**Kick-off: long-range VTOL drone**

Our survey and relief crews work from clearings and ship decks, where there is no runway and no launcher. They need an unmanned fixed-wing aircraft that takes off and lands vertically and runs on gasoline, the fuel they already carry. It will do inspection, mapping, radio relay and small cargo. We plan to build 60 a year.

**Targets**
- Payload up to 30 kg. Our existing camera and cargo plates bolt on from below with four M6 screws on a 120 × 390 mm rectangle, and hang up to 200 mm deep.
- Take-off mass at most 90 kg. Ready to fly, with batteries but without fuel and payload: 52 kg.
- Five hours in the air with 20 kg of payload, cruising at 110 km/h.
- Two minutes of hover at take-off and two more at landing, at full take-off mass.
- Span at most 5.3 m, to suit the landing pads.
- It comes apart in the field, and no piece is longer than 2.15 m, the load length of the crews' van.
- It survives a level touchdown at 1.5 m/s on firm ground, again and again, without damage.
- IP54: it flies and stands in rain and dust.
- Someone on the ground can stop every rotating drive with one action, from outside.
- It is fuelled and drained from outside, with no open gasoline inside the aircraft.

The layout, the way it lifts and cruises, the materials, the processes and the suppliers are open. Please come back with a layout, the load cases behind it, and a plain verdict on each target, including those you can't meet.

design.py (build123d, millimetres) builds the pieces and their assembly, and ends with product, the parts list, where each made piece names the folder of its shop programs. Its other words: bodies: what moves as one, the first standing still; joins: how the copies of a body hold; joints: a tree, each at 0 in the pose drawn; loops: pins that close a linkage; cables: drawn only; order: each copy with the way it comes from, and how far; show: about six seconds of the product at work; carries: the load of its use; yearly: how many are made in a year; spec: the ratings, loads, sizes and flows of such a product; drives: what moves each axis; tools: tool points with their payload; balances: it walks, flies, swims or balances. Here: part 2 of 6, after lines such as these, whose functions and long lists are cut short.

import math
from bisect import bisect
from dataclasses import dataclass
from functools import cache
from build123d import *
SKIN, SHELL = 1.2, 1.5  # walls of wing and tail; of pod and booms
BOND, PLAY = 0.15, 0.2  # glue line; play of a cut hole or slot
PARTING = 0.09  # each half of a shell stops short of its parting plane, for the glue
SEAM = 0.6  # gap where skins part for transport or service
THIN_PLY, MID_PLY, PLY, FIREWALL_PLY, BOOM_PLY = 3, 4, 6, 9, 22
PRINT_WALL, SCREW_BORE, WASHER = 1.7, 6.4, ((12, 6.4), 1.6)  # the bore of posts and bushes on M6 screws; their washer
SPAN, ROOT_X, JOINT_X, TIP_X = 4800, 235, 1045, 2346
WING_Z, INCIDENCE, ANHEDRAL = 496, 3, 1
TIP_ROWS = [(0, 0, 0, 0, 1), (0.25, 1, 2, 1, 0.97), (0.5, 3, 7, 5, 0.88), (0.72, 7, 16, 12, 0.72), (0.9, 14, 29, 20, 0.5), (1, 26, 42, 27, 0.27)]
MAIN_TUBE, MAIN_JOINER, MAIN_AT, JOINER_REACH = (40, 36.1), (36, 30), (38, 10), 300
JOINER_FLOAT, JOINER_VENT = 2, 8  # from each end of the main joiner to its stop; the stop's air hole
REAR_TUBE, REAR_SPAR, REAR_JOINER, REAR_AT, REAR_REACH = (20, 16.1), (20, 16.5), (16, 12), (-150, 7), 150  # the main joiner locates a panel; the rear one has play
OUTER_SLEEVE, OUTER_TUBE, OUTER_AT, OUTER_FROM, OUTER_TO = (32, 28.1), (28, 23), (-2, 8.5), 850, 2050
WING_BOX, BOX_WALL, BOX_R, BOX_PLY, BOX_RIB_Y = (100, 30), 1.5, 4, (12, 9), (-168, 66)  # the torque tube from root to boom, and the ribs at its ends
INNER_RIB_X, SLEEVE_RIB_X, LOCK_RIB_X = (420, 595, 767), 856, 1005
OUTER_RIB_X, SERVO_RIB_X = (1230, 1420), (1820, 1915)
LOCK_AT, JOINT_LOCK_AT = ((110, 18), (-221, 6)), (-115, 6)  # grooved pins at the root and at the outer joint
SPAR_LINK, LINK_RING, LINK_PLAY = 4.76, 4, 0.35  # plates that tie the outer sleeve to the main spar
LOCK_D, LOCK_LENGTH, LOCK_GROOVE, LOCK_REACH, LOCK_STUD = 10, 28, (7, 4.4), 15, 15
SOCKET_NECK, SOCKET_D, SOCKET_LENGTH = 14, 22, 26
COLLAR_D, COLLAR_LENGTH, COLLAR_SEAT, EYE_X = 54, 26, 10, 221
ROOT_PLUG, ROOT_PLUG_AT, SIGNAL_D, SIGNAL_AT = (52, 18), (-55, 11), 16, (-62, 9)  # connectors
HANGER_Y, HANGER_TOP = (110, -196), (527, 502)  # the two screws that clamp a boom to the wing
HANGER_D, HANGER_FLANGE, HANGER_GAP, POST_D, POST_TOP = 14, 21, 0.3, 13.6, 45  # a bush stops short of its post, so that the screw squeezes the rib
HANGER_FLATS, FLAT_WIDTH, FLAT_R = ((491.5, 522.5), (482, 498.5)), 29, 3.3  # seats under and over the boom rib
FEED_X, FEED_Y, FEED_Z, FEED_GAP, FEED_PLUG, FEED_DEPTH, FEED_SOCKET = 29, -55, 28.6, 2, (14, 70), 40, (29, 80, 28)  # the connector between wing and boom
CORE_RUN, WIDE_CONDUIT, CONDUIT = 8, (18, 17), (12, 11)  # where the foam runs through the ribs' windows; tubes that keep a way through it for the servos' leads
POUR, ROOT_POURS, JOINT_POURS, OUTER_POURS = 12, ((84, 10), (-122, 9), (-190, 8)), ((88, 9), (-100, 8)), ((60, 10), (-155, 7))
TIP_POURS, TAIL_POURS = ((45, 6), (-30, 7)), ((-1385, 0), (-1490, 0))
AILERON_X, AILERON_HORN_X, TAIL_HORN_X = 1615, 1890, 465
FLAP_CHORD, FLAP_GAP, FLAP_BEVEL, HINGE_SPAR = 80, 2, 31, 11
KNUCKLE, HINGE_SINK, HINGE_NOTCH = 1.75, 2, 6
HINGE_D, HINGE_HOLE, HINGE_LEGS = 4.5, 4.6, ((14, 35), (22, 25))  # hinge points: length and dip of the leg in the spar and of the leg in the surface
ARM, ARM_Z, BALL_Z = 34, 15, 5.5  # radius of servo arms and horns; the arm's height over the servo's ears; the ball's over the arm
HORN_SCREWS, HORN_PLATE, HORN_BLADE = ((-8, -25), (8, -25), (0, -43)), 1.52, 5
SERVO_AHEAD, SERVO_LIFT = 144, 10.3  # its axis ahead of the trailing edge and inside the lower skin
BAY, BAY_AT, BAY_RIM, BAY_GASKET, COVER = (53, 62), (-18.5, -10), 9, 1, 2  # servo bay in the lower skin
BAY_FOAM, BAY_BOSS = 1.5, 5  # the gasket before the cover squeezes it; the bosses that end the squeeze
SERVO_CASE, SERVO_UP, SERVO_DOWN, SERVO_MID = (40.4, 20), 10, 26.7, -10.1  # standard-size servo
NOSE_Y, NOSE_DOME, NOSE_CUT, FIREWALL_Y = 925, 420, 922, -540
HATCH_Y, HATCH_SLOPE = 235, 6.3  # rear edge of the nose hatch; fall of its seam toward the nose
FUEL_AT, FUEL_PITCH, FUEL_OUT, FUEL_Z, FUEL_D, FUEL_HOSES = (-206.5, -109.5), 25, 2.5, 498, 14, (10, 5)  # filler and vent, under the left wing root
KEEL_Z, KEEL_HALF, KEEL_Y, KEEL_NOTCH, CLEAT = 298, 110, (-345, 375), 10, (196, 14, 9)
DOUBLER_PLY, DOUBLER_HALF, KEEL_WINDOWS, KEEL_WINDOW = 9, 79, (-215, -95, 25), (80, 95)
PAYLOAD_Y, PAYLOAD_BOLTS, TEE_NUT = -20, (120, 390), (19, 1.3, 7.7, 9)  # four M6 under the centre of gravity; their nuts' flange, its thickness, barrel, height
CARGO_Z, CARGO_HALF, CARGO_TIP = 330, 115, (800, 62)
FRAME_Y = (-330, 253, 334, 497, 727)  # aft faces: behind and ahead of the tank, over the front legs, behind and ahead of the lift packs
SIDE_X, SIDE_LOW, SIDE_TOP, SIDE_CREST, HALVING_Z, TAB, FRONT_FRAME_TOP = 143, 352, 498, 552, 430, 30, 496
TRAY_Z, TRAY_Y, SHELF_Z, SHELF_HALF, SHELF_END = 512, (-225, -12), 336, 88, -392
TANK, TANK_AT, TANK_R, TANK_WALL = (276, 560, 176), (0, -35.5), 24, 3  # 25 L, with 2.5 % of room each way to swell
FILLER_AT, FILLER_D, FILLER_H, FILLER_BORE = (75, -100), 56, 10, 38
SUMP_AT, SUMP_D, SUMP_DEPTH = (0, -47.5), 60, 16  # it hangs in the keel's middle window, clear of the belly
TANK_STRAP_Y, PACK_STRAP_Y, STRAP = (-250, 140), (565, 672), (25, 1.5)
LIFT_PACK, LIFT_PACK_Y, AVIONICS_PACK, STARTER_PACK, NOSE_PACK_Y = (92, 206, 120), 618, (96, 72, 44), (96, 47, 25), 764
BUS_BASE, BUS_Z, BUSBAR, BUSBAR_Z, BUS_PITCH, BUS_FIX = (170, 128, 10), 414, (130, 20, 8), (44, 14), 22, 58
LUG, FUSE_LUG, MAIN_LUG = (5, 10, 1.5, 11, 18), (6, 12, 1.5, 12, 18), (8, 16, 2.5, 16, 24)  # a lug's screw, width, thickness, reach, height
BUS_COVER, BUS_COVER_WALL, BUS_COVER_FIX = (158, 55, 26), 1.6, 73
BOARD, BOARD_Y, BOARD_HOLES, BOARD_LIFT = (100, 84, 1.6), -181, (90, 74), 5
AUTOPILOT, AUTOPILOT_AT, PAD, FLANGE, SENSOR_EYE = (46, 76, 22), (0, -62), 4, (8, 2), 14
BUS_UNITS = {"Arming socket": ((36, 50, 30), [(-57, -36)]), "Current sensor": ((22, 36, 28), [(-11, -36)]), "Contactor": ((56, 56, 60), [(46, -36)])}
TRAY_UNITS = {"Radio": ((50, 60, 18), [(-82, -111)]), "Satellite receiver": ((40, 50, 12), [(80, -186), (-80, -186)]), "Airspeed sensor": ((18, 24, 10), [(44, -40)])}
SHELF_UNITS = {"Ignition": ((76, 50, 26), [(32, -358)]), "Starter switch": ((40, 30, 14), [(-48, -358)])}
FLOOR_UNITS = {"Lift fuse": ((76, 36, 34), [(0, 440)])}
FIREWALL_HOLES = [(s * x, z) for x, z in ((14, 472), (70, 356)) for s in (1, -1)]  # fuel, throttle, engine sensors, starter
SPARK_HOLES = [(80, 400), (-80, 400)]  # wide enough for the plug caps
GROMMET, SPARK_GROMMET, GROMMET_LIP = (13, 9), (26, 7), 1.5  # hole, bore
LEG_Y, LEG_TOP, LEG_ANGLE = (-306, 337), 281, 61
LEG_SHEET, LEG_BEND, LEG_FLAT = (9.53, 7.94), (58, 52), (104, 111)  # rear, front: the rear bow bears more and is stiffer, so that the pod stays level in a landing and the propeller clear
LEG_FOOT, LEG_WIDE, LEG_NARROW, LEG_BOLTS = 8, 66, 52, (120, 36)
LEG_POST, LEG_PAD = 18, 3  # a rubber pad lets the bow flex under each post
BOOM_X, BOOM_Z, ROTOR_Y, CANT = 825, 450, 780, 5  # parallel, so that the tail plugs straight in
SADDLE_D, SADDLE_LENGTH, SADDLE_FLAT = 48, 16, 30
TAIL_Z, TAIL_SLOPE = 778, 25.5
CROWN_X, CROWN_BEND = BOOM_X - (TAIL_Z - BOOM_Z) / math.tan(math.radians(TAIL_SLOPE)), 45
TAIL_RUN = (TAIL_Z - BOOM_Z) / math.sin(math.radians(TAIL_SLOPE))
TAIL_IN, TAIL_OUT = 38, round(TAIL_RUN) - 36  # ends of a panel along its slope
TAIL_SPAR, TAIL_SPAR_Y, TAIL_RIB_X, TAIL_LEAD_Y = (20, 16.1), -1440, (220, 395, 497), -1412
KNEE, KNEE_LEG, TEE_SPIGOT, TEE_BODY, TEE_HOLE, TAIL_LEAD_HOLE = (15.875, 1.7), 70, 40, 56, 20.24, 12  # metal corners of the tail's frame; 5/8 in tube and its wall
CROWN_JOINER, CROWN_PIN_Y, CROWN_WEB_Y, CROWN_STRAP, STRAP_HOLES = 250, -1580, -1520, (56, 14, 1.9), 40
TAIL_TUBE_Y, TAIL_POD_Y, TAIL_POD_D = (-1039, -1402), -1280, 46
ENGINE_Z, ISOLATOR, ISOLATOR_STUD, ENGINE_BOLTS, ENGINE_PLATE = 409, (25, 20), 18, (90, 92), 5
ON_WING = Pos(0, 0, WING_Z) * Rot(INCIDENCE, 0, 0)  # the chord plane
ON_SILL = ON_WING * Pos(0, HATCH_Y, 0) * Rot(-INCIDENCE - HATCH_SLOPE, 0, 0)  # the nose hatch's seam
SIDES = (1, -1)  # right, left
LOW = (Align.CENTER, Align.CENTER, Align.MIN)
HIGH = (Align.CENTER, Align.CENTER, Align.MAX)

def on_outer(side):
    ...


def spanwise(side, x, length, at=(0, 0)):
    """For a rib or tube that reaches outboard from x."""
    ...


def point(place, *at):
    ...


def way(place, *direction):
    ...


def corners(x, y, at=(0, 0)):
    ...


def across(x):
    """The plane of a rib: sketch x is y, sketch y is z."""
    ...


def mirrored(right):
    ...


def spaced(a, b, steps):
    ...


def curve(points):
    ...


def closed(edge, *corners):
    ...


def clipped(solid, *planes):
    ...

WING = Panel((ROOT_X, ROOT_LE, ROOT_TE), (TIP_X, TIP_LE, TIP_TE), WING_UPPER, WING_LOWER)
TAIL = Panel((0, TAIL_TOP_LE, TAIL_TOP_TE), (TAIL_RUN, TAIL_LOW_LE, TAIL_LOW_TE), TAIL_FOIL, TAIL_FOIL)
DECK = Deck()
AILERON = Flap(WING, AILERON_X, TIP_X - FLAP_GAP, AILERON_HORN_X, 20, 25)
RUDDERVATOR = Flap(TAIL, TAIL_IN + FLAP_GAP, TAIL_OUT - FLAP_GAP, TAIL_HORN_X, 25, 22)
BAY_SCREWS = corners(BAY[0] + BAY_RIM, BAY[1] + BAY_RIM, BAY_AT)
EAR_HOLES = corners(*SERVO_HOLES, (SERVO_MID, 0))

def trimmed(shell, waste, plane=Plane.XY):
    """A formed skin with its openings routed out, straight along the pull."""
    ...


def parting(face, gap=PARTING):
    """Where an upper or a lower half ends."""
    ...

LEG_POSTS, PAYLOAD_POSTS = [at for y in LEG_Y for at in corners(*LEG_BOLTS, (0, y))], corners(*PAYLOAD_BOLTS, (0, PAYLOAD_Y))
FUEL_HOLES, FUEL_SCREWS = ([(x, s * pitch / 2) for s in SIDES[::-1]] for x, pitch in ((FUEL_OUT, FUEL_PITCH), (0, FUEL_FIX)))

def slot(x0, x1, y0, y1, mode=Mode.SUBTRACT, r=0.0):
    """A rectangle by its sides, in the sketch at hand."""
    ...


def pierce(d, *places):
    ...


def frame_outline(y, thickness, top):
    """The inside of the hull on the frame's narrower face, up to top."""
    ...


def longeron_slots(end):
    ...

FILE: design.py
def bay_frame(y, arms):
    """Carries the cargo floor on two tabs; its arms rise to the sill."""
    with BuildSketch() as frame:
        add(frame_outline(y, PLY, point(ON_SILL, 0, y + PLY - HATCH_Y, 0).Z - MID_PLY - 3 if arms else CARGO_Z))
        if arms:
            slot(-CARGO_HALF - 20, CARGO_HALF + 20, CARGO_Z, 700, r=18)
        for s in SIDES:
            slot(s * TAB, s * 2 * TAB, CARGO_Z - 1, CARGO_Z + PLY, Mode.ADD)
    return frame.sketch


def make_leg_frame():
    with BuildPart() as frame:
        with BuildSketch():
            add(bay_frame(FRAME_Y[2], True))
            slot(KEEL_NOTCH - KEEL_HALF - PLAY, KEEL_HALF - KEEL_NOTCH + PLAY, 0, KEEL_Z + PLY)
        extrude(amount=PLY)
    return frame.part


def make_bay_frame():
    with BuildPart() as frame:
        extrude(bay_frame(FRAME_Y[3], True), PLY, dir=(0, 0, 1))
    return frame.part


def make_nose_frame():
    with BuildPart() as frame:
        extrude(bay_frame(FRAME_Y[4], False), PLY, dir=(0, 0, 1))
    return frame.part


def make_firewall():
    shoulder = point(ON_WING, 0, FIREWALL_Y, -1).Z
    arch = [(x, shoulder + 0.9 + DECK.z(x, FIREWALL_Y, 1, SHELL + BOND)) for x in spaced(-100, 100, 10)]
    with BuildPart() as wall:
        with BuildSketch():
            add(frame_outline(FIREWALL_Y, FIREWALL_PLY, shoulder))
            with BuildLine():
                Spline(*arch)
                Polyline(arch[-1], (100, shoulder - 5), (-100, shoulder - 5), arch[0])
            make_face()
            slot(-TAB - PLAY / 2, TAB + PLAY / 2, SHELF_Z - PLAY, SHELF_Z + PLY + PLAY)
            pierce(6.6, *corners(*ENGINE_BOLTS, (0, ENGINE_Z)))
            pierce(GROMMET[0], *FIREWALL_HOLES)
            pierce(SPARK_GROMMET[0], *SPARK_HOLES)
            longeron_slots(0)
        extrude(amount=FIREWALL_PLY, dir=(0, 0, 1))
    return wall.part


def keel_openings(d):
    for y in KEEL_WINDOWS:
        slot(-KEEL_WINDOW[0] / 2, KEEL_WINDOW[0] / 2, y, y + KEEL_WINDOW[1], r=25)
    pierce(d, *LEG_POSTS, *PAYLOAD_POSTS)


def make_keel_doubler():
    """Bonded under the floor; legs and payload are bolted through it."""
    with BuildPart() as doubler:
        with BuildSketch():
            slot(-DOUBLER_HALF, DOUBLER_HALF, *KEEL_Y, Mode.ADD, 6)
            keel_openings(8)
        extrude(amount=DOUBLER_PLY)
    return doubler.part


def make_keel_floor():
    with BuildPart() as floor:
        with BuildSketch():
            slot(-KEEL_HALF, KEEL_HALF, *KEEL_Y, Mode.ADD, 6)
            for s in SIDES:
                for y in FRAME_Y[:3]:
                    slot(s * (KEEL_HALF - KEEL_NOTCH), s * 200, y - PLAY / 2, y + PLY + PLAY / 2)
            keel_openings(TEE_NUT[0] + 1)
        extrude(amount=PLY)
    return floor.part


def make_keel_cleat():
    """Widens the joint by which keel, fuel and payload hang from a frame."""
    with BuildPart() as cleat:
        Box(*CLEAT, align=LOW)
    return cleat.part


def make_cargo_floor():
    """The floor of the nose bay, for batteries and lift fuse."""
    rear, (tip, narrow) = FRAME_Y[1] + PLY, CARGO_TIP
    with BuildPart() as floor:
        with BuildSketch():
            Polygon((CARGO_HALF, rear), (CARGO_HALF, 700), (narrow, tip), (-narrow, tip), (-CARGO_HALF, 700), (-CARGO_HALF, rear), align=None)
            for s in SIDES:
                for y in FRAME_Y[2:]:
                    slot(s * (TAB - PLAY / 2), s * (2 * TAB + PLAY / 2), y - PLAY / 2, y + PLY + PLAY / 2)
            for y in PACK_STRAP_Y:
                strap_slots(LIFT_PACK[0] + 0.5, y)
            strap_slots(AVIONICS_PACK[0] / 2, NOSE_PACK_Y)
            pierce(3.4, *unit_screws(FLOOR_UNITS))
        extrude(amount=PLY)
    return floor.part


def make_side_plate():
    rear, front = FRAME_Y[0] - 12, FRAME_Y[1] + PLY + 12
    main, aft = (tuple(point(ON_WING, 0, *at))[1:] for at in (MAIN_AT, REAR_AT))
    with BuildPart() as plate:
        with BuildSketch():
            Polygon((rear, SIDE_LOW), (front, SIDE_LOW), (front, SIDE_TOP), (150, SIDE_TOP), (75, SIDE_CREST), (5, SIDE_CREST), (TRAY_Y[1] + PLAY, TRAY_Z + MID_PLY), (TRAY_Y[1] + PLAY, TRAY_Z), (TRAY_Y[0], TRAY_Z), (rear, 488), align=None)
            for y in FRAME_Y[:2]:
                slot(y - PLAY / 2, y + PLY + PLAY / 2, 0, HALVING_Z)
            for y0, y1 in ((-295, -180), (-125, 5), (70, 215)):
                slot(y0, y1, SIDE_LOW + 24, 462, r=24)
            pierce(MAIN_TUBE[0] + PLAY, main)
            pierce(REAR_TUBE[0] + PLAY, aft)
            for d, (_, y) in zip(FUEL_HOSES, FUEL_HOLES):
                pierce(d + 4, (FUEL_AT[1] + y, FUEL_Z))
        extrude(amount=PLY)
    return plate.part


def flange_holes(size, at=(0, 0)):
    return [(at[0] + s * (size[0] + FLANGE[0]) / 2, at[1]) for s in SIDES]


def unit_screws(units):
    return [hole for size, places in units.values() for at in places for hole in flange_holes(size, at)]


def strap_slots(x, y):
    for s in SIDES:
        slot(s * (x - 1), s * (x + 5), y - STRAP[0] / 2 - 2, y + STRAP[0] / 2 + 2, r=2)


def make_engine_shelf():
    """Takes the thrust from the firewall to the rear frame; its units stand under the lid."""
    with BuildPart() as shelf:
        with BuildSketch():
            slot(-SHELF_HALF, SHELF_HALF, SHELF_END, FRAME_Y[0], Mode.ADD)
            slot(-TAB - 10, TAB + 10, FIREWALL_Y + FIREWALL_PLY, FRAME_Y[0], Mode.ADD)
            slot(-TAB, TAB, FIREWALL_Y, FRAME_Y[0] + PLY, Mode.ADD)
            pierce(3.4, *unit_screws(SHELF_UNITS))
        extrude(amount=PLY)
    return shelf.part


def make_avionics_tray():
    with BuildPart() as tray:
        with BuildSketch():
            slot(-SIDE_X - PLY, SIDE_X + PLY, *TRAY_Y, Mode.ADD, 4)
            pierce(FILLER_D + 10, FILLER_AT)
            pierce(3.4, *corners(*BOARD_HOLES, (0, BOARD_Y)), *unit_screws(TRAY_UNITS))
        extrude(amount=MID_PLY)
    return tray.part


def tank_body(inset=0.0):
    with BuildPart() as body:
        with Locations((*TANK_AT, TANK[2] / 2)):
            Box(*(size - 2 * inset for size in TANK))
        fillet(body.edges(), TANK_R - inset)
        with Locations((*FILLER_AT, TANK[2] - 10)):
            Cylinder(FILLER_D / 2 - inset, FILLER_H + 10 - inset, align=LOW)
        fillet(body.faces().sort_by(Axis.Z)[-1].edges(), 6.5 - inset)
        fillet(body.faces().filter_by(Plane.XY).sort_by(Axis.Z)[1].inner_wires()[0].edges(), 2 + inset)
        with Locations((*SUMP_AT, inset - SUMP_DEPTH)):
            Cylinder(SUMP_D / 2 - inset, SUMP_DEPTH + 10 - inset, align=LOW)
        fillet(body.faces().sort_by(Axis.Z)[0].edges(), 5 - inset)
        fillet(body.faces().filter_by(Plane.XY).sort_by(Axis.Z)[1].inner_wires()[0].edges(), 2 + inset)
    return body.part


def make_tank():
    """The moulding is sent out to be fluorinated, so that petrol doesn't soak through its wall"""
    with BuildPart() as tank:
        add(tank_body())
        add(tank_body(TANK_WALL), mode=Mode.SUBTRACT)
        with Locations((*FILLER_AT, TANK[2] + FILLER_H)):
            Cylinder(FILLER_BORE / 2, 4 * TANK_WALL, mode=Mode.SUBTRACT)
    return tank.part


TERMINALS = [k * BUS_PITCH for k in (-2, -1, 1, 2)]  # of the controllers; the main lead takes the middle
BUS_MIDDLE = sum(BUSBAR_Z) / 2
BUS_COVER_SCREWS = [(s * BUS_COVER_FIX, BUS_MIDDLE) for s in SIDES]


def make_bus_base():
    with BuildPart() as base:
        with BuildSketch():
            RectangleRounded(*BUS_BASE[:2], 8)
            pierce(2.3, *[(s * BUS_FIX, z) for s in SIDES for z in BUSBAR_Z], *unit_screws(BUS_UNITS), *BUS_COVER_SCREWS)
        extrude(amount=BUS_BASE[2])
    return base.part


def make_busbar():
    with BuildPart() as bar:
        with BuildSketch():
            Rectangle(*BUSBAR[:2])
            pierce(3.4, (BUS_FIX, 0), (-BUS_FIX, 0))
            pierce(LUG[0], *[(x, 0) for x in TERMINALS])
            pierce(MAIN_LUG[0], (0, 0))
        extrude(amount=BUSBAR[2])
    return bar.part


def make_bus_cover():
    """Keeps fingers and tools off the bars; the insulated lugs stand in its notches."""
    (long, wide, high), wall = BUS_COVER, BUS_COVER_WALL
    with BuildPart() as cover:
        with BuildSketch():
            with Locations((0, BUS_MIDDLE)):
                RectangleRounded(long, wide, 4)
        extrude(amount=high)
        with BuildSketch():
            with Locations((0, BUS_MIDDLE)):
                RectangleRounded(long - 2 * wall, wide - 2 * wall, 4 - wall)
            pierce(10, *BUS_COVER_SCREWS)
        extrude(amount=high - wall, mode=Mode.SUBTRACT)
        with BuildSketch():
            for z, s, branch in zip(BUSBAR_Z, SIDES, (FUSE_LUG, LUG)):
                for (_, width, _, reach, _), places in ((branch, TERMINALS), (MAIN_LUG, [0])):
                    with Locations(*[(x, z + s * (reach - width / 2 + 10)) for x in places]):
                        RectangleRounded(width + 1, 20, 2)
            with Locations(*BUS_COVER_SCREWS):
                Circle(3.3 / 2)
        extrude(amount=high, mode=Mode.SUBTRACT)
    return cover.part


def make_power_board():
    with BuildPart() as board:
        with BuildSketch():
            RectangleRounded(*BOARD[:2], 3)
            pierce(3.2, *corners(*BOARD_HOLES))
        extrude(amount=BOARD[2])
    return board.part


def make_damping_pad():
    with BuildPart() as pad:
        with BuildSketch():
            RectangleRounded(*AUTOPILOT[:2], 5)
            RectangleRounded(AUTOPILOT[0] - 22, AUTOPILOT[1] - 22, 4, mode=Mode.SUBTRACT)
        extrude(amount=PAD)
    return pad.part


# ---------------------------------------------------------------- legs

def leg_drop(k):
    """The straight part of a rear (0) or front (1) leg."""
    a = math.radians(LEG_ANGLE)
    return (LEG_TOP - LEG_SHEET[k] - (2 * LEG_BEND[k] + LEG_SHEET[k]) * (1 - math.cos(a))) / math.sin(a)


def leg_bow(k):
    """One leaf, flat under the belly, with two splayed legs that taper to turned-out feet."""
    sheet, drop, a = LEG_SHEET[k], leg_drop(k), math.radians(LEG_ANGLE)
    mid, down, normal = LEG_BEND[k] + sheet / 2, Vector(math.cos(a), -math.sin(a)), Vector(math.sin(a), math.cos(a))
    hip = Vector(LEG_FLAT[k], LEG_TOP - sheet / 2)
    knee = hip + Vector(0, -mid) + normal * mid
    ankle = knee + down * drop
    heel = ankle + normal * mid + Vector(0, -mid)
    with BuildPart() as bow:
        with BuildSketch(Plane.XZ):
            with BuildLine():
                for s in SIDES:
                    top = Vector(0, s * sheet / 2)
                    Line(Vector(0, hip.Y) + top, hip + top)
                    RadiusArc(hip + top, knee + normal * top.Y, mid + top.Y)
                    Line(knee + normal * top.Y, ankle + normal * top.Y)
                    RadiusArc(ankle + normal * top.Y, heel + top, top.Y - mid)
                    Line(heel + top, heel + top + Vector(LEG_FOOT, 0))
                Line((0, LEG_TOP), (0, LEG_TOP - sheet))
                Line((heel.X + LEG_FOOT, 0), (heel.X + LEG_FOOT, sheet))
            make_face()
        extrude(amount=LEG_WIDE / 2, both=True)
        with BuildSketch(Plane((knee.X, 0, knee.Y), x_dir=(down.X, 0, down.Y), z_dir=(normal.X, 0, normal.Y))):
            Polygon((0, LEG_WIDE / 2), (drop, LEG_NARROW / 2), (2 * drop, LEG_NARROW / 2), (2 * drop, LEG_WIDE), (0, LEG_WIDE), align=None)
            mirror(about=Plane.XZ)
        extrude(amount=80, both=True, mode=Mode.SUBTRACT)
        mirror(about=Plane.YZ)
        with Locations(*[(x, y, LEG_TOP) for x, y in corners(*LEG_BOLTS)]):
            Hole(6.6 / 2, 2 * sheet)
    return bow.part


def make_rear_leg_bow():
    return leg_bow(0)


def make_leg_bow():
    return leg_bow(1)


def spacer(d, bore, length):
    with BuildPart() as part:
        Cylinder(d / 2, length, align=LOW)
        chamfer(part.edges().filter_by(GeomType.CIRCLE), 0.4)
        Hole(bore / 2)
    return part.part


POST_REACH = KEEL_Z - DOUBLER_PLY - LEG_TOP


def make_leg_post():
    """Clamped between keel and pad by the leg's screw"""
    return spacer(LEG_POST, SCREW_BORE, POST_REACH - LEG_PAD)


def make_payload_post():
    """Reaches from the keel through the belly; a gimbal's or cargo box's plate is screwed to four of them"""
    return spacer(LEG_POST, SCREW_BORE, POST_REACH)


# ---------------------------------------------------------------- wing and tail panels

def skin_core(panel, x0, x1, face):
    return clipped(panel.body(x0 - 5, x1 + 5, face, SKIN, 1), Plane.XY if face > 0 else Plane.XY.reverse())


def skin_blank(panel, x0, x1, face):
    with BuildPart() as skin:
        add(panel.body(x0, x1, face))
        add(panel.body(x0 - 5, x1 + 5, face, SKIN, 1), mode=Mode.SUBTRACT)
        split(bisect_by=parting(face))
    return skin.part


INNER_SPAN, OUTER_SPAN, TAIL_SPAN = (ROOT_X + SEAM, JOINT_X - SEAM), (JOINT_X, TIP_X - BOND), (TAIL_IN + PARTING, TAIL_OUT - PARTING)


def in_wing(x, y, z):
    return tuple(point(ON_WING.inverse(), x, y, z))[:2]


def inner_waste(face):
    with BuildSketch() as waste:
        with Locations(*[in_wing(BOOM_X, y, flats[face > 0]) for y, flats in zip(HANGER_Y, HANGER_FLATS)]):
            Circle(HANGER_FLANGE / 2 + 0.6)
        if face < 0:
            with Locations(in_wing(BOOM_X - FEED_X, FEED_Y, BOOM_Z + FEED_Z)):
                RectangleRounded(FEED_PLUG[0] + 1, FEED_PLUG[1] + 1, 2)
            with Locations((JOINT_X - SEAM - LOCK_REACH, JOINT_LOCK_AT[0])):
                Circle(5)
    return waste.sketch


def flap_waste(flap, face):
    """The cut-out for a control surface, with notches that let the hinges in; in the lower skin the servo's bay."""
    x0, x1 = flap.start - (FLAP_GAP if flap is AILERON else 20), flap.end + 20
    with BuildSketch() as waste:
        Polygon((x0, flap.y(x0, -120)), (x1, flap.y(x1, -120)), (x1, flap.y(x1, KNUCKLE)), (x0, flap.y(x0, KNUCKLE)), align=None)
        fillet(waste.vertices(), 1.8)
        if face > 0:
            with Locations(*[(x, flap.y(x)) for x in flap.hinges]):
                Circle(HINGE_NOTCH / 2)
        else:
            with Locations(Location(tuple(flap.in_bay(BAY_AT).position)[:2], math.degrees(flap.sweep))):
                RectangleRounded(*BAY, 2)
    return waste.sketch


def flap_skin(flap, span, face):
    with BuildPart() as skin:
        add(trimmed(skin_blank(flap.panel, *span, face), flap_waste(flap, face)))
        if face < 0:
            with Locations(*[flap.in_bay(at) for at in BAY_SCREWS]):
                Cylinder(2.8 / 2, 8, rotation=(0, 0, 45), mode=Mode.SUBTRACT)
    return skin.part


@cache
def inner_skin(face):
    return trimmed(skin_blank(WING, *INNER_SPAN, face), inner_waste(face))


@cache
def outer_skin(face):
    return flap_skin(AILERON, OUTER_SPAN, face)


@cache
def tail_skin(face):
    return flap_skin(RUDDERVATOR, TAIL_SPAN, face)


def make_right_inner_upper_skin():
    return inner_skin(1)


def make_left_inner_upper_skin():
    return mirrored(inner_skin(1))


def make_right_inner_lower_skin():
    return inner_skin(-1)


def make_left_inner_lower_skin():
    return mirrored(inner_skin(-1))


def make_right_outer_upper_skin():
    return outer_skin(1)


def make_left_outer_upper_skin():
    return mirrored(outer_skin(1))


def make_right_outer_lower_skin():
    return outer_skin(-1)


def make_left_outer_lower_skin():
    return mirrored(outer_skin(-1))


def make_right_tail_upper_skin():
    return tail_skin(1)


def make_left_tail_upper_skin():
    return mirrored(tail_skin(1))


def make_right_tail_lower_skin():
    return tail_skin(-1)


def make_left_tail_lower_skin():
    return mirrored(tail_skin(-1))


def foil_outline(panel, x, inset=0.0):
    """The section at x, or what fits inside it by inset, as a sketch with the chord along its x. Inside a thin skin it reaches into the glue of the trailing edge."""
    end = 2 if not inset else 1.98 if inset < SHELL else 1.92
    upper, lower = ([Vector(p.Y, p.Z) for t in spaced(0, 1, 14)[:-1] + spaced(1, end, 12) for p in [panel.point(x, t, face, inset)]] for face in SIDES)
    return Face(closed(curve(lower[::-1] + upper[1:])))


def rib(panel, x, thickness, holes, windows=(), flap=None, wall=SKIN):
    """Cut to the section of its narrower face. holes: (d, (y, z)); windows: (y from, y to); it ends at a flap's spar. A rib without windows dams the foam"""
    narrow = x + thickness if panel is WING else x
    with BuildPart() as part:
        with BuildSketch():
            add(foil_outline(panel, narrow, wall + BOND))
            if flap:
                slot(-2000, flap.y(narrow, KNUCKLE + HINGE_SPAR) + 0.05, -100, 100)
            for d, at in holes:
                pierce(d + PLAY, at)
            for y0, y1 in windows:
                low, high = max(panel.z(narrow, y, -1, 6.5) for y in (y0 + 6, y1 - 6)), min(panel.z(narrow, y, 1, 6.5) for y in (y0 + 6, y1 - 6))
                slot(y0, y1, low, high, r=min(high - low, y1 - y0) / 2 - 0.5)
        extrude(amount=thickness, dir=(0, 0, 1))
    return part.part


SPAR_HOLES = [(MAIN_TUBE[0], MAIN_AT), (REAR_TUBE[0], REAR_AT)]
OUTER_HOLE, AILERON_LEAD, JOINT_LEAD = (OUTER_TUBE[0], OUTER_AT), (WIDE_CONDUIT[0], SIGNAL_AT), (CONDUIT[0], SIGNAL_AT)
TAIL_HOLE, TAIL_LEAD = (TAIL_SPAR[0], (TAIL_SPAR_Y, 0)), (CONDUIT[0], (TAIL_LEAD_Y, 0))
BOX_SPAN = INNER_SPAN[0] + PLY, INNER_RIB_X[2] + BOX_PLY[1]


def pour_holes(places):
    return [(POUR - PLAY, at) for at in places]


def with_window(part, size, r=0.0):
    """For the root connector, or for the torque tube that follows it."""
    (y, z), wide, high = ROOT_PLUG_AT, (size[0] + PLAY) / 2, (size[1] + PLAY) / 2
    with BuildPart() as opened:
        add(part)
        with BuildSketch():
            slot(y - wide, y + wide, z - high, z + high, Mode.ADD, r)
        extrude(amount=BOOM_PLY, mode=Mode.SUBTRACT)
    return opened.part


def make_stub_rib():
    holes = [(MAIN_JOINER[0] + PLAY, MAIN_AT), (REAR_TUBE[0], REAR_AT)] + [(SOCKET_NECK, at) for at in LOCK_AT]
    return with_window(rib(WING, ROOT_X - PLY, PLY, holes, wall=SHELL), ROOT_PLUG)


def make_root_rib():
    return with_window(rib(WING, INNER_SPAN[0], PLY, SPAR_HOLES + [(6, at) for at in LOCK_AT] + pour_holes(ROOT_POURS)), ROOT_PLUG)


def make_box_rib():
    """Bonded on the root rib; it passes the torque tube's load to spars and lock pins"""
    with BuildPart() as part:
        add(with_window(rib(WING, BOX_SPAN[0], BOX_PLY[0], SPAR_HOLES + pour_holes(ROOT_POURS[1:2])), WING_BOX, BOX_R))
        with BuildSketch():
            slot(*BOX_RIB_Y, -100, 100, Mode.ADD)
        extrude(amount=BOX_PLY[0], mode=Mode.INTERSECT)
    return part.part


def make_wing_box():
    """Carries the twist of boom and tail to the root, and is the lift leads' way through the foam"""
    with BuildPart() as box:
        with BuildSketch():
            RectangleRounded(*WING_BOX, BOX_R)
            offset(amount=-BOX_WALL, mode=Mode.SUBTRACT)
        extrude(amount=BOX_SPAN[1] - BOX_SPAN[0])
    return box.part


def inner_rib(k):
    return with_window(rib(WING, INNER_RIB_X[k], THIN_PLY, SPAR_HOLES, [(70, 118), (-134, -111), (-225, -172)]), WING_BOX, BOX_R)


def make_first_inner_rib():
    return inner_rib(0)


def make_second_inner_rib():
    return inner_rib(1)


def make_third_inner_rib():
    """Ties the torque tube to both spars beside the boom, and keeps the foam from the boom's socket."""
    return with_window(rib(WING, INNER_RIB_X[2], BOX_PLY[1], SPAR_HOLES), WING_BOX, BOX_R)


def make_boom_rib():
    """The hard point: each of the boom's two screws squeezes it between a seat and a flanged bush"""
    with BuildPart() as part:
        add(rib(WING, BOOM_X - BOOM_PLY / 2, BOOM_PLY, SPAR_HOLES, [(-120, 0)]))
        with BuildSketch():
            for y, flats in zip(HANGER_Y, HANGER_FLATS):
                with Locations(*[Location(tuple(point(ON_WING.inverse(), 0, y, z - s * 10))[1:], -INCIDENCE) for z, s in zip(flats, SIDES)]):
                    RectangleRounded(FLAT_WIDTH, 20, FLAT_R)
        extrude(amount=BOOM_PLY, mode=Mode.SUBTRACT)
        with Locations(*boom_rib_holes()):
            Cylinder(HANGER_D / 2, 120, mode=Mode.SUBTRACT)
    return part.part


def boom_rib_holes():
    return [(ON_WING * spanwise(1, BOOM_X - BOOM_PLY / 2, BOOM_PLY)).inverse() * Pos(BOOM_X, y, WING_Z) for y in HANGER_Y]


def seen_from(place, other, x, at):
    """(y, z) in one panel's frame of what lies at (y, z) in its neighbour's."""
    return tuple(point(place.inverse() * other, x, *at))[1:]


def sleeve_hole(x):
    return OUTER_SLEEVE[0] + PLAY, seen_from(ON_WING, on_outer(1), x, OUTER_AT)


def make_sleeve_rib():
    """Keeps the foam from the mouth of the outer sleeve."""
    return rib(WING, SLEEVE_RIB_X, PLY, [*SPAR_HOLES, sleeve_hole(SLEEVE_RIB_X + PLY / 2), JOINT_LEAD])


def make_lock_rib():
    """Keeps the foam from the outer joint's lock and socket, which go in with the joint rib after the pour."""
    return rib(WING, LOCK_RIB_X, THIN_PLY, [*SPAR_HOLES, sleeve_hole(LOCK_RIB_X + THIN_PLY / 2), JOINT_LEAD, *pour_holes(JOINT_POURS)])


def make_joint_rib():
    spars = [(d + PLAY, seen_from(on_outer(1), ON_WING, INNER_SPAN[1] - PLY / 2, at)) for d, at in SPAR_HOLES]
    return rib(WING, INNER_SPAN[1] - PLY, PLY, [*spars, (OUTER_SLEEVE[0], OUTER_AT), (SOCKET_NECK, JOINT_LOCK_AT), (SIGNAL_D, SIGNAL_AT)])


SPAR_PITCH = MAIN_AT[0] - OUTER_AT[0]


def make_spar_link():
    """Bonded to a rib; it passes the outer panel's bending from sleeve to main spar"""
    rings = (MAIN_TUBE[0], (0, 0)), (OUTER_SLEEVE[0], (SPAR_PITCH, 0))
    with BuildPart() as link:
        with BuildSketch():
            for d, at in rings:
                with Locations(at):
                    Circle(d / 2 + LINK_RING)
            slot(0, SPAR_PITCH, -OUTER_SLEEVE[0] / 2 - LINK_RING + 1, OUTER_SLEEVE[0] / 2 + LINK_RING - 1, Mode.ADD)
            for d, at in rings:
                pierce(d + LINK_PLAY, at)
        extrude(amount=SPAR_LINK)
    return link.part


def make_outer_root_rib():
    return rib(WING, OUTER_SPAN[0], PLY, [OUTER_HOLE, (6, JOINT_LOCK_AT), (SIGNAL_D, SIGNAL_AT), *pour_holes(OUTER_POURS)])


def make_first_outer_rib():
    return rib(WING, OUTER_RIB_X[0], THIN_PLY, [OUTER_HOLE, AILERON_LEAD], [(28, 100), (-175, -82)])

def make_second_outer_rib():
    return rib(WING, OUTER_RIB_X[1], THIN_PLY, [OUTER_HOLE, AILERON_LEAD], [(28, 95), (-165, -82)])


AILERON_RIB_X = AILERON_X - FLAP_GAP - PLY


def make_aileron_rib():
    return rib(WING, AILERON_RIB_X, PLY, [OUTER_HOLE, AILERON_LEAD], [(28, 88), (-120, -82)])


def make_inner_servo_rib():
    """It and the next one wall the servo's bay."""
    return rib(WING, SERVO_RIB_X[0], THIN_PLY, [OUTER_HOLE, AILERON_LEAD], flap=AILERON)


def make_outer_servo_rib():
    return rib(WING, SERVO_RIB_X[1], THIN_PLY, [OUTER_HOLE], flap=AILERON)


def make_end_rib():
    """Closes the end of the spar."""
    return rib(WING, OUTER_TO, THIN_PLY, [], [(24, 72), (-78, -28)], AILERON)


def make_tip_rib():
    return rib(WING, TIP_X - PLY, PLY, pour_holes(TIP_POURS), flap=AILERON)


def make_top_tail_rib():
    return rib(TAIL, TAIL_IN, MID_PLY, [TAIL_HOLE, *pour_holes(TAIL_POURS)], flap=RUDDERVATOR)


def make_first_tail_rib():
    return rib(TAIL, TAIL_RIB_X[0], THIN_PLY, [TAIL_HOLE], [(-1535, -1465), (-1420, -1362)], RUDDERVATOR)


def make_second_tail_rib():
    """It and the next one wall the servo's bay."""
    return rib(TAIL, TAIL_RIB_X[1], THIN_PLY, [TAIL_HOLE], flap=RUDDERVATOR)


def make_third_tail_rib():
    return rib(TAIL, TAIL_RIB_X[2], THIN_PLY, [TAIL_HOLE, TAIL_LEAD], flap=RUDDERVATOR)


def make_low_tail_rib():
    return rib(TAIL, TAIL_OUT - MID_PLY, MID_PLY, [TAIL_HOLE, TAIL_LEAD, *pour_holes(TAIL_POURS)], flap=RUDDERVATOR)


def foam_core(panel, span, tubes, pours, plugged, walls=(), run=None):
    """Rigid foam between two ribs that dam it; it keeps the skins from buckling. The panel stands on end in its jig, and the foam rises into the pour holes (pours) of the upper rib,
    which lies at plugged (x, thickness). tubes: (d, (y, z)) of what passes through; walls: (x, thickness) of the ribs between, through whose windows it runs at run"""
    with BuildPart() as core:
        loft([across(x) * foil_outline(panel, x, SKIN + BOND) for x in (span[0] + BOND, span[1] - BOND)], ruled=True)
        for x, thickness in walls:
            with BuildSketch(across(x - BOND)):
                with Locations(run):
                    Rectangle(1000, 200)
                pierce(CORE_RUN, run)
            extrude(amount=thickness + 2 * BOND, mode=Mode.SUBTRACT)
        for d, at in tubes:
            add(room_for(d, at, *span), mode=Mode.SUBTRACT)
        with BuildSketch(across(plugged[0] - 1 if plugged[0] > span[0] else plugged[0])):
            with Locations(*pours):
                Circle(POUR / 2 - BOND)
        extrude(amount=plugged[1] + 1)
    return core.part


def room_for(d, at, x0, x1):
    """A spanwise tube or nut with its glue line."""
    return Solid.make_cylinder(d / 2 + BOND, x1 - x0, Plane(spanwise(1, x0, x1 - x0, at)))


@cache
def make_right_inner_core():
    start, pour = BOX_SPAN[0], ROOT_POURS[1]
    with BuildPart() as core:
        add(foam_core(WING, (start, INNER_RIB_X[2]), SPAR_HOLES, ROOT_POURS, (INNER_SPAN[0], PLY), [(x, THIN_PLY) for x in INNER_RIB_X[:2]], pour))
        add([room_for(WASHER[0][0], at, start, start + LOCK_STUD - PLY + BOND) for at in LOCK_AT], mode=Mode.SUBTRACT)
        with BuildSketch(across(start)):
            slot(BOX_RIB_Y[0] - BOND, BOX_RIB_Y[1] + BOND, -100, 100, Mode.ADD)
            pierce(POUR - 2 * BOND, pour)
        extrude(amount=BOX_PLY[0] + BOND, mode=Mode.SUBTRACT)
        with BuildSketch(across(start)):
            with Locations(ROOT_PLUG_AT):
                RectangleRounded(WING_BOX[0] + 2 * BOND, WING_BOX[1] + 2 * BOND, BOX_R + BOND)
        extrude(amount=BOX_SPAN[1] - start, mode=Mode.SUBTRACT)
    return core.part


@cache
def make_right_joint_core():
    start = SLEEVE_RIB_X + PLY
    with BuildPart() as core:
        add(foam_core(WING, (start, LOCK_RIB_X), [*SPAR_HOLES, JOINT_LEAD], JOINT_POURS, (LOCK_RIB_X, THIN_PLY)))
        add(ON_WING.inverse() * on_outer(1) * room_for(OUTER_SLEEVE[0], OUTER_AT, OUTER_FROM, JOINT_X), mode=Mode.SUBTRACT)
        with BuildSketch(across(start)):  # the spar link
            slot(OUTER_AT[0] - OUTER_SLEEVE[0] / 2 - LINK_RING - BOND, MAIN_AT[0] + MAIN_TUBE[0] / 2 + LINK_RING + BOND, -100, 100, Mode.ADD)
        extrude(amount=SPAR_LINK + BOND, mode=Mode.SUBTRACT)
    return core.part


def flap_core(flap, core):
    """It ends at the hinge spar, whose holes are stopped with waxed pins for the pour."""
    x0, x1, ahead = flap.start - FLAP_GAP - 1, flap.end + 20, KNUCKLE + HINGE_SPAR + BOND
    with BuildPart() as part:
        add(core)
        with BuildSketch():
            Polygon((x0, flap.y(x0, -120)), (x1, flap.y(x1, -120)), (x1, flap.y(x1, ahead)), (x0, flap.y(x0, ahead)), align=None)
        extrude(amount=60, both=True, mode=Mode.SUBTRACT)
    return part.part


@cache
def make_right_outer_core():
    start, walls = OUTER_SPAN[0] + PLY, [(x, THIN_PLY) for x in OUTER_RIB_X] + [(AILERON_RIB_X, PLY)]
    with BuildPart() as core:
        add(foam_core(WING, (start, SERVO_RIB_X[0]), [OUTER_HOLE, AILERON_LEAD], OUTER_POURS, (OUTER_SPAN[0], PLY), walls, TIP_POURS[0]))
        add([room_for(WASHER[0][0], JOINT_LOCK_AT, start, start + LOCK_STUD - PLY + BOND), room_for(SIGNAL_D + 4, SIGNAL_AT, start, start + 2 + BOND)], mode=Mode.SUBTRACT)
    return flap_core(AILERON, core.part)


@cache
def make_right_tip_core():
    with BuildPart() as core:
        add(foam_core(WING, (SERVO_RIB_X[1] + THIN_PLY, TIP_X - PLY), [], TIP_POURS, (TIP_X - PLY, PLY), [(OUTER_TO, THIN_PLY)], TIP_POURS[0]))
        add(room_for(*OUTER_HOLE, SERVO_RIB_X[1], OUTER_TO), mode=Mode.SUBTRACT)
    return flap_core(AILERON, core.part)


@cache
def make_right_tail_core():
    return flap_core(RUDDERVATOR, foam_core(TAIL, (TAIL_IN + MID_PLY, TAIL_RIB_X[1]), [TAIL_HOLE], TAIL_POURS, (TAIL_IN, MID_PLY), [(TAIL_RIB_X[0], THIN_PLY)], TAIL_POURS[1]))


@cache
def make_right_low_tail_core():
    return flap_core(RUDDERVATOR, foam_core(TAIL, (TAIL_RIB_X[2] + THIN_PLY, TAIL_OUT - MID_PLY), [TAIL_HOLE, TAIL_LEAD], TAIL_POURS, (TAIL_OUT - MID_PLY, MID_PLY)))


def make_left_inner_core():
    return mirrored(make_right_inner_core())


def make_left_joint_core():
    return mirrored(make_right_joint_core())


def make_left_outer_core():
    return mirrored(make_right_outer_core())


def make_left_tip_core():
    return mirrored(make_right_tip_core())


def make_left_tail_core():
    return mirrored(make_right_tail_core())


def make_left_low_tail_core():
    return mirrored(make_right_low_tail_core())


@cache
def make_right_wing_tip():
    le, te, _ = WING.section(TIP_X)
    sections = []
    for out, back, forward, rise, share in TIP_ROWS:
        x, squeeze = TIP_X + out * (SPAN / 2 - TIP_X), (le - te - back - forward) / (le - te)
        upper, lower = ([Vector(x, le - back - (le - p.Y) * squeeze, rise + p.Z * share) for t in spaced(0, 1, 10)[:-1] + spaced(1, 2, 10) for p in [WING.point(TIP_X, t, face)]] for face in SIDES)
        sections.append(closed(curve(upper[::-1] + lower[1:])))
    with BuildPart() as tip:
        add(Solid.make_loft(sections))
    return tip.part


def make_left_wing_tip():
    return mirrored(make_right_wing_tip())


def make_lock_pin():
    """Cone-nosed and grooved, with an M6 stud. Its collar stops on the socket, with the groove under the knob"""
    r, (root, width), groove = LOCK_D / 2 - 0.03, LOCK_GROOVE, LOCK_REACH + SEAM
    with BuildPart() as pin:
        with BuildSketch(Plane.XZ):
            Polygon((0, -LOCK_STUD), (2.3, -LOCK_STUD), (3, 0.7 - LOCK_STUD), (3, -2), (2.3, -2), (2.3, 0), (SOCKET_NECK / 2, 0), (SOCKET_NECK / 2, SEAM), (r, SEAM), (r, groove - width / 2),
                    (root / 2, groove - width / 2), (root / 2, groove + width / 2), (r, groove + width / 2), (r, LOCK_LENGTH - 5), (3, LOCK_LENGTH), (0, LOCK_LENGTH), align=None)
        revolve(axis=Axis.Z)
    return pin.part


def make_lock_socket():
    """Reamed, and bonded in its rib on the jig's master pin; the knob's M4 tip drops into the pin's groove"""
    with BuildPart() as socket:
        Cylinder(SOCKET_NECK / 2, PLY, align=LOW)
        with Locations((0, 0, PLY)):
            Cylinder(SOCKET_D / 2, SOCKET_LENGTH - PLY, align=LOW)
        Hole(LOCK_D / 2)
        chamfer(socket.faces().sort_by(Axis.Z)[0].edges(), 0.4)
        with Locations(Pos(0, 0, LOCK_REACH) * Rot(0, 90, 0)):
            Cylinder(2, SOCKET_D, align=LOW, mode=Mode.SUBTRACT)
    return socket.part


def make_joiner_collar():
    """Caps the centre sleeve; an M5 ring screw holds the joiner in it"""
    with BuildPart() as collar:
        Cylinder(COLLAR_D / 2, COLLAR_LENGTH, align=LOW)
        Hole((MAIN_JOINER[0] + 0.1) / 2)
        with Locations((0, 0, COLLAR_LENGTH)):
            Cylinder(MAIN_TUBE[0] / 2 + BOND, COLLAR_SEAT, align=HIGH, mode=Mode.SUBTRACT)
        chamfer(collar.faces().sort_by(Axis.Z)[0].edges() + collar.faces().sort_by(Axis.Z)[-1].edges(), 0.5)
        with Locations(Pos(0, 0, ROOT_X - PLY - EYE_X) * Rot(0, 90, 0)):
            Cylinder(2.5, COLLAR_D, align=LOW, mode=Mode.SUBTRACT)
    return collar.part


def make_joiner_stop():
    """Bonded in a main spar, on a gauge rod; the two keep the joiner equally deep in both wings, whether its ring screws are tight or not"""
    with BuildPart() as stop:
        with BuildSketch():
            Circle(MAIN_TUBE[1] / 2 - BOND)
            pierce(JOINER_VENT, (0, 0))
        extrude(amount=PLY)
    return stop.part


def hanger_sizes(k):
    """Of the front or the rear hanger: the bush's flange and barrel, the seat."""
    low, high = HANGER_FLATS[k]
    return HANGER_TOP[k] - high, high - BOOM_Z - POST_TOP - HANGER_GAP, low - BOOM_Z - SADDLE_D / 2


def hanger_bush(k):
    """Its flange lies on the boom rib and takes the screw's head."""
    flange, barrel, _ = hanger_sizes(k)
    with BuildPart() as bush:
        Cylinder(HANGER_FLANGE / 2, flange, align=LOW)
        Cylinder(HANGER_D / 2 - 0.05, barrel, align=HIGH)
        chamfer(bush.faces().sort_by(Axis.Z)[0].edges() + bush.faces().sort_by(Axis.Z)[-1].edges(), 0.4)
        Hole(SCREW_BORE / 2)
    return bush.part


def make_front_hanger_bush():
    return hanger_bush(0)


def make_rear_hanger_bush():
    return hanger_bush(1)


def make_front_hanger_seat():
    """Stands between saddle and boom rib, round the post; the rotors' thrust bears on it"""
    return spacer(HANGER_FLANGE, HANGER_D, hanger_sizes(0)[2])


def make_rear_hanger_seat():
    return spacer(HANGER_FLANGE, HANGER_D, hanger_sizes(1)[2])


# ---------------------------------------------------------------- control surfaces

def strip(flap, outline, start, end):
    """A bevelled strip along the hinge, with both ends cut in the line of flight."""
    with BuildPart() as part:
        with BuildSketch(Plane.YZ.offset(-20)):
            Polygon(*outline, align=None)
        extrude(amount=end - start + 60, dir=(1, 0, 0))
        split(bisect_by=Plane(flap.at(start).inverse() * Location(across(start))), keep=Keep.TOP)
        split(bisect_by=Plane(flap.at(start).inverse() * Location(across(end))), keep=Keep.BOTTOM)
    return part.part


def flap_section(flap):
    bevel = math.radians(FLAP_BEVEL)
    front = [(flap.z(0, face) * math.sin(bevel) - KNUCKLE) / (math.cos(bevel) - face * flap.rise(face) * math.sin(bevel)) for face in SIDES]
    return [(y, flap.z(y, face)) for y, face in ((front[0], 1), (-FLAP_CHORD, 1), (-FLAP_CHORD, -1), (front[1], -1))]


def spar_section(flap):
    aft, fore = KNUCKLE, KNUCKLE + HINGE_SPAR
    return [(y, flap.z(y, face) - face * (SKIN + BOND) * math.hypot(1, flap.rise(face))) for y, face in ((fore, 1), (aft, 1), (aft, -1), (fore, -1))]


def horn_screws(flap):
    """In the flap's frame at the horn; the screws stand square to the upper face."""
    return [flap.on(0, 1) * Pos(x, y, 0) for x, y in HORN_SCREWS]


def flap_holes(flap, side=1):
    return [flap.at(flap.start, side).inverse() * flap.at(flap.horn_x, side) * at for at in horn_screws(flap)]


def hinge_leg(k):
    """The leg in the spar (0) or in the surface (1) runs down this place's z."""
    return Rot(SIDES[k] * (90 - HINGE_LEGS[k][1]), 0, 0)


def hinge_holes(flap, k, side=1):
    return [flap.at(flap.start - FLAP_GAP * (k == 0), side).inverse() * flap.at(x, side) * hinge_leg(k) for x in flap.hinges]


HINGE_DRILLED = HINGE_LEGS[1][0] + 1


@cache
def control_surface(flap):
    with BuildPart() as surface:
        add(strip(flap, flap_section(flap), flap.start, flap.end))
        with Locations(*flap_holes(flap)):
            Cylinder(3.2 / 2, 60, mode=Mode.SUBTRACT)
        with Locations(*hinge_holes(flap, 1)):
            Cylinder(HINGE_HOLE / 2, HINGE_DRILLED, align=HIGH, mode=Mode.SUBTRACT)
            with Locations((0, 0, -HINGE_DRILLED)):
                Cone(0, HINGE_HOLE / 2, 0.3 * HINGE_HOLE, align=HIGH, mode=Mode.SUBTRACT)
    return surface.part


@cache
def hinge_spar(flap):
    with BuildPart() as part:
        add(strip(flap, spar_section(flap), flap.start - FLAP_GAP, flap.end + FLAP_GAP))
        with Locations(*hinge_holes(flap, 0)):
            Cylinder(HINGE_HOLE / 2, HINGE_DRILLED, align=HIGH, mode=Mode.SUBTRACT)
    return part.part


def make_right_aileron():
    return control_surface(AILERON)


def make_left_aileron():
    return mirrored(control_surface(AILERON))


def make_right_ruddervator():
    return control_surface(RUDDERVATOR)


def make_left_ruddervator():
    return mirrored(control_surface(RUDDERVATOR))


def make_right_aileron_spar():
    return hinge_spar(AILERON)


def make_left_aileron_spar():
    return mirrored(hinge_spar(AILERON))


def make_right_ruddervator_spar():
    return hinge_spar(RUDDERVATOR)


def make_left_ruddervator_spar():
    return mirrored(hinge_spar(RUDDERVATOR))


def horn_outline(grow):
    with BuildSketch() as outline:
        Polygon(*HORN_SCREWS[::-1], align=None)
        offset(amount=grow)
    return outline.sketch


def make_horn_plate():
    with BuildPart() as plate:
        with BuildSketch():
            add(horn_outline(4.5))
            pierce(3.2, *HORN_SCREWS)
            pierce(7, (0, -32))
        extrude(amount=HORN_PLATE, dir=(0, 0, 1))
    return plate.part


def horn(flap):
    """A wedge-shaped foot that hangs from z = 0, the surface's lower face, with a blade that reaches down to the eye."""
    eye, foot, hinge = flap.eye, flap.on(0, 1) * Pos(0, 0, HORN_PLATE - flap.screw - 0.5), flap.on(0, -1).inverse()
    with BuildPart() as part:
        extrude(Plane(hinge * foot) * horn_outline(4.5), 20, dir=way(hinge * foot, 0, 0, 1))
        with BuildSketch(Plane(hinge * Plane.YZ.location)):
            Polygon((-19, -10), (-37, -10), (-37, point(foot, 0, -34, 0).Z - 1), (eye.Y - 3, eye.Z - 4), (eye.Y + 3, eye.Z + 4), align=None)
            with Locations((eye.Y, eye.Z)):
                Circle(5)
        extrude(amount=HORN_BLADE / 2, both=True)
        split(bisect_by=Plane.XY, keep=Keep.BOTTOM)
        with Locations(*[hinge * at for at in horn_screws(flap)]):
            Cylinder(2.4 / 2, 2 * flap.screw + 4, mode=Mode.SUBTRACT)
        with Locations(hinge * Pos(eye) * Rot(0, 90, 0)):
            Cylinder(3.1 / 2, 2 * HORN_BLADE, mode=Mode.SUBTRACT)
    return part.part


def make_aileron_horn():
    return horn(AILERON)


def make_ruddervator_horn():
    return horn(RUDDERVATOR)


def servo_in_bay(side=1):
    """The servo lies on its side, with its arm in the plane of the horn."""
    return Location(Plane((-side * ARM_Z, 0, SERVO_LIFT), x_dir=(0, 1, 0), z_dir=(side, 0, 0)))


@cache
def make_right_servo_cover():
    """Closes the bay from below and carries the sealed servo on two lugs; the arm's slot is also the drain"""
    with BuildPart() as cover:
        with BuildSketch(Plane.XY.offset(-BAY_GASKET)):
            with Locations(BAY_AT):
                RectangleRounded(BAY[0] + 2 * BAY_RIM, BAY[1] + 2 * BAY_RIM, 5)
        extrude(amount=-COVER)
        with BuildSketch():
            with Locations(BAY_AT):
                RectangleRounded(BAY[0] - 1, BAY[1] - 1, 2)
        extrude(amount=-BAY_GASKET)
        with Locations(*[(x, y, -BAY_GASKET) for x, y in BAY_SCREWS]):
            Cylinder(BAY_BOSS / 2, BAY_GASKET - 0.2, align=LOW)
        with BuildSketch():
            slot(-3.5, 4.5, -19, 15, Mode.ADD, 2)
            with Locations(*BAY_SCREWS):
                Circle(2.6 / 2)
        extrude(amount=-BAY_GASKET - COVER, mode=Mode.SUBTRACT)
        with BuildSketch():
            for s in SIDES:
                slot(-ARM_Z - 8, -ARM_Z, SERVO_MID + s * (SERVO_CASE[0] / 2 + 0.3), SERVO_MID + s * (SERVO_CASE[0] / 2 + 9), Mode.ADD)
        extrude(amount=SERVO_LIFT + 9.2)
        with Locations(*[servo_in_bay() * Pos(x, y, 0) for x, y in EAR_HOLES]):
            Cylinder(2.8 / 2, 20, mode=Mode.SUBTRACT)
    return cover.part


def make_left_servo_cover():
    return mirrored(make_right_servo_cover())


def bay_rim():
    with BuildSketch() as rim:
        RectangleRounded(BAY[0] + 2 * BAY_RIM, BAY[1] + 2 * BAY_RIM, 5)
        RectangleRounded(BAY[0] + 1, BAY[1] + 1, 2, mode=Mode.SUBTRACT)
    return rim.sketch


def make_bay_gasket():
    """Beds a servo's cover on the skin"""
    with BuildPart() as gasket:
        with BuildSketch():
            add(bay_rim())
            pierce(BAY_BOSS + 2 * PLAY, *corners(BAY[0] + BAY_RIM, BAY[1] + BAY_RIM))
        extrude(amount=BAY_FOAM)
    return gasket.part


def make_servo_frame():
    """Bonded inside the lower skin round the bay"""
    with BuildPart() as frame:
        extrude(bay_rim(), 3)
        with Locations(*corners(BAY[0] + BAY_RIM, BAY[1] + BAY_RIM)):
            Cylinder(3.5, 8, align=LOW)
            Cylinder(1.8 / 2, 8, align=LOW, mode=Mode.SUBTRACT)
    return frame.part


# ---------------------------------------------------------------- crown and end pods of the tail

CROWN_TANGENT = CROWN_BEND * math.tan(math.radians(TAIL_SLOPE / 2))


CROWN_END, KNEE_REACH = CROWN_X - CROWN_TANGENT, CROWN_TANGENT + KNEE_LEG


def crown_section(bore):
    """One thin wall, with a sleeve of this bore on the spar's line and one for the pin."""
    depth = lambda y: 2 * TAIL.z(TAIL_IN, y, 1, PRINT_WALL / 2)
    with BuildSketch() as section:
        add(foil_outline(TAIL, TAIL_IN))
        add(foil_outline(TAIL, TAIL_IN, PRINT_WALL), mode=Mode.SUBTRACT)
        for y, d, web in ((TAIL_SPAR_Y, bore, 18), (CROWN_PIN_Y, 6, PRINT_WALL)):
            with Locations((y, 0)):
                Rectangle(web, depth(y))
                Circle(d / 2 + 1.8)
            pierce(d + PLAY, (y, 0))
        with Locations((CROWN_WEB_Y, 0)):
            Rectangle(9, depth(CROWN_WEB_Y))
    return section.sketch


@cache
def make_right_crown():
    """Half of the flat top: a fairing on the joiner."""
    with BuildPart() as crown:
        extrude(across(SEAM / 2) * crown_section(TAIL_SPAR[0]), CROWN_END - SEAM / 2 - 0.05, dir=(1, 0, 0))
        with Locations(strap_seat() * Pos(STRAP_HOLES / 2, 0, 0)):
            Cylinder(5 / 2, 16, mode=Mode.SUBTRACT)
    return crown.part


@cache
def make_right_cuff():
    """Carries the crown's section round the bend; the knee passes freely through it. The joint to the crown is filled and painted over"""
    section, slope = crown_section(KNEE[0] + 11), Pos(CROWN_X, 0, 0) * Rot(0, TAIL_SLOPE, 0)
    with BuildPart() as cuff:
        revolve(across(CROWN_END) * section, Axis((CROWN_END, 0, -CROWN_BEND), (0, 1, 0)), TAIL_SLOPE)
        extrude(slope * across(CROWN_TANGENT).location * section, TAIL_IN - CROWN_TANGENT - 0.05, dir=way(slope, 1, 0, 0))
    return cuff.part


def make_left_cuff():
    return mirrored(make_right_cuff())


def make_tail_knee():
    """Bonded in a tail spar and plugged into the crown joiner, it takes the tail's 60 N m round the bend at 250 MPa"""
    slope = math.radians(TAIL_SLOPE)
    with BuildPart() as knee:
        with BuildLine(Plane.XZ) as path:
            FilletPolyline((-KNEE_REACH, 0), (0, 0), (KNEE_REACH * math.cos(slope), -KNEE_REACH * math.sin(slope)), radius=CROWN_BEND)
        with BuildSketch(across(-KNEE_REACH)):
            Circle(KNEE[0] / 2)
            Circle(KNEE[0] / 2 - KNEE[1], mode=Mode.SUBTRACT)
        sweep(path=path.wire())
        chamfer([end.outer_wire().edge() for end in knee.faces().filter_by(GeomType.PLANE)], 0.5)
    return knee.part


def strap_seat():
    """Under the middle of the flat top; z points down."""
    return Pos(0, CROWN_WEB_Y, TAIL.z(TAIL_IN, CROWN_WEB_Y, -1)) * Rot(180 - math.degrees(math.atan(RUDDERVATOR.rise(-1))), 0, 0)


def make_left_crown():
    return mirrored(make_right_crown())


def make_crown_strap():
    with BuildPart() as strap:
        with BuildSketch():
            SlotOverall(*CROWN_STRAP[:2])
            pierce(4.4, (STRAP_HOLES / 2, 0), (-STRAP_HOLES / 2, 0))
        extrude(amount=CROWN_STRAP[2])
    return strap.part


TAIL_SPAR_X = (CROWN_TANGENT + 1, TAIL_RUN + 17)
TEE_SPAR, TEE_LEAD = TAIL_TUBE_Y[1] - TAIL_SPAR_Y, TAIL_TUBE_Y[1] - TAIL_LEAD_Y
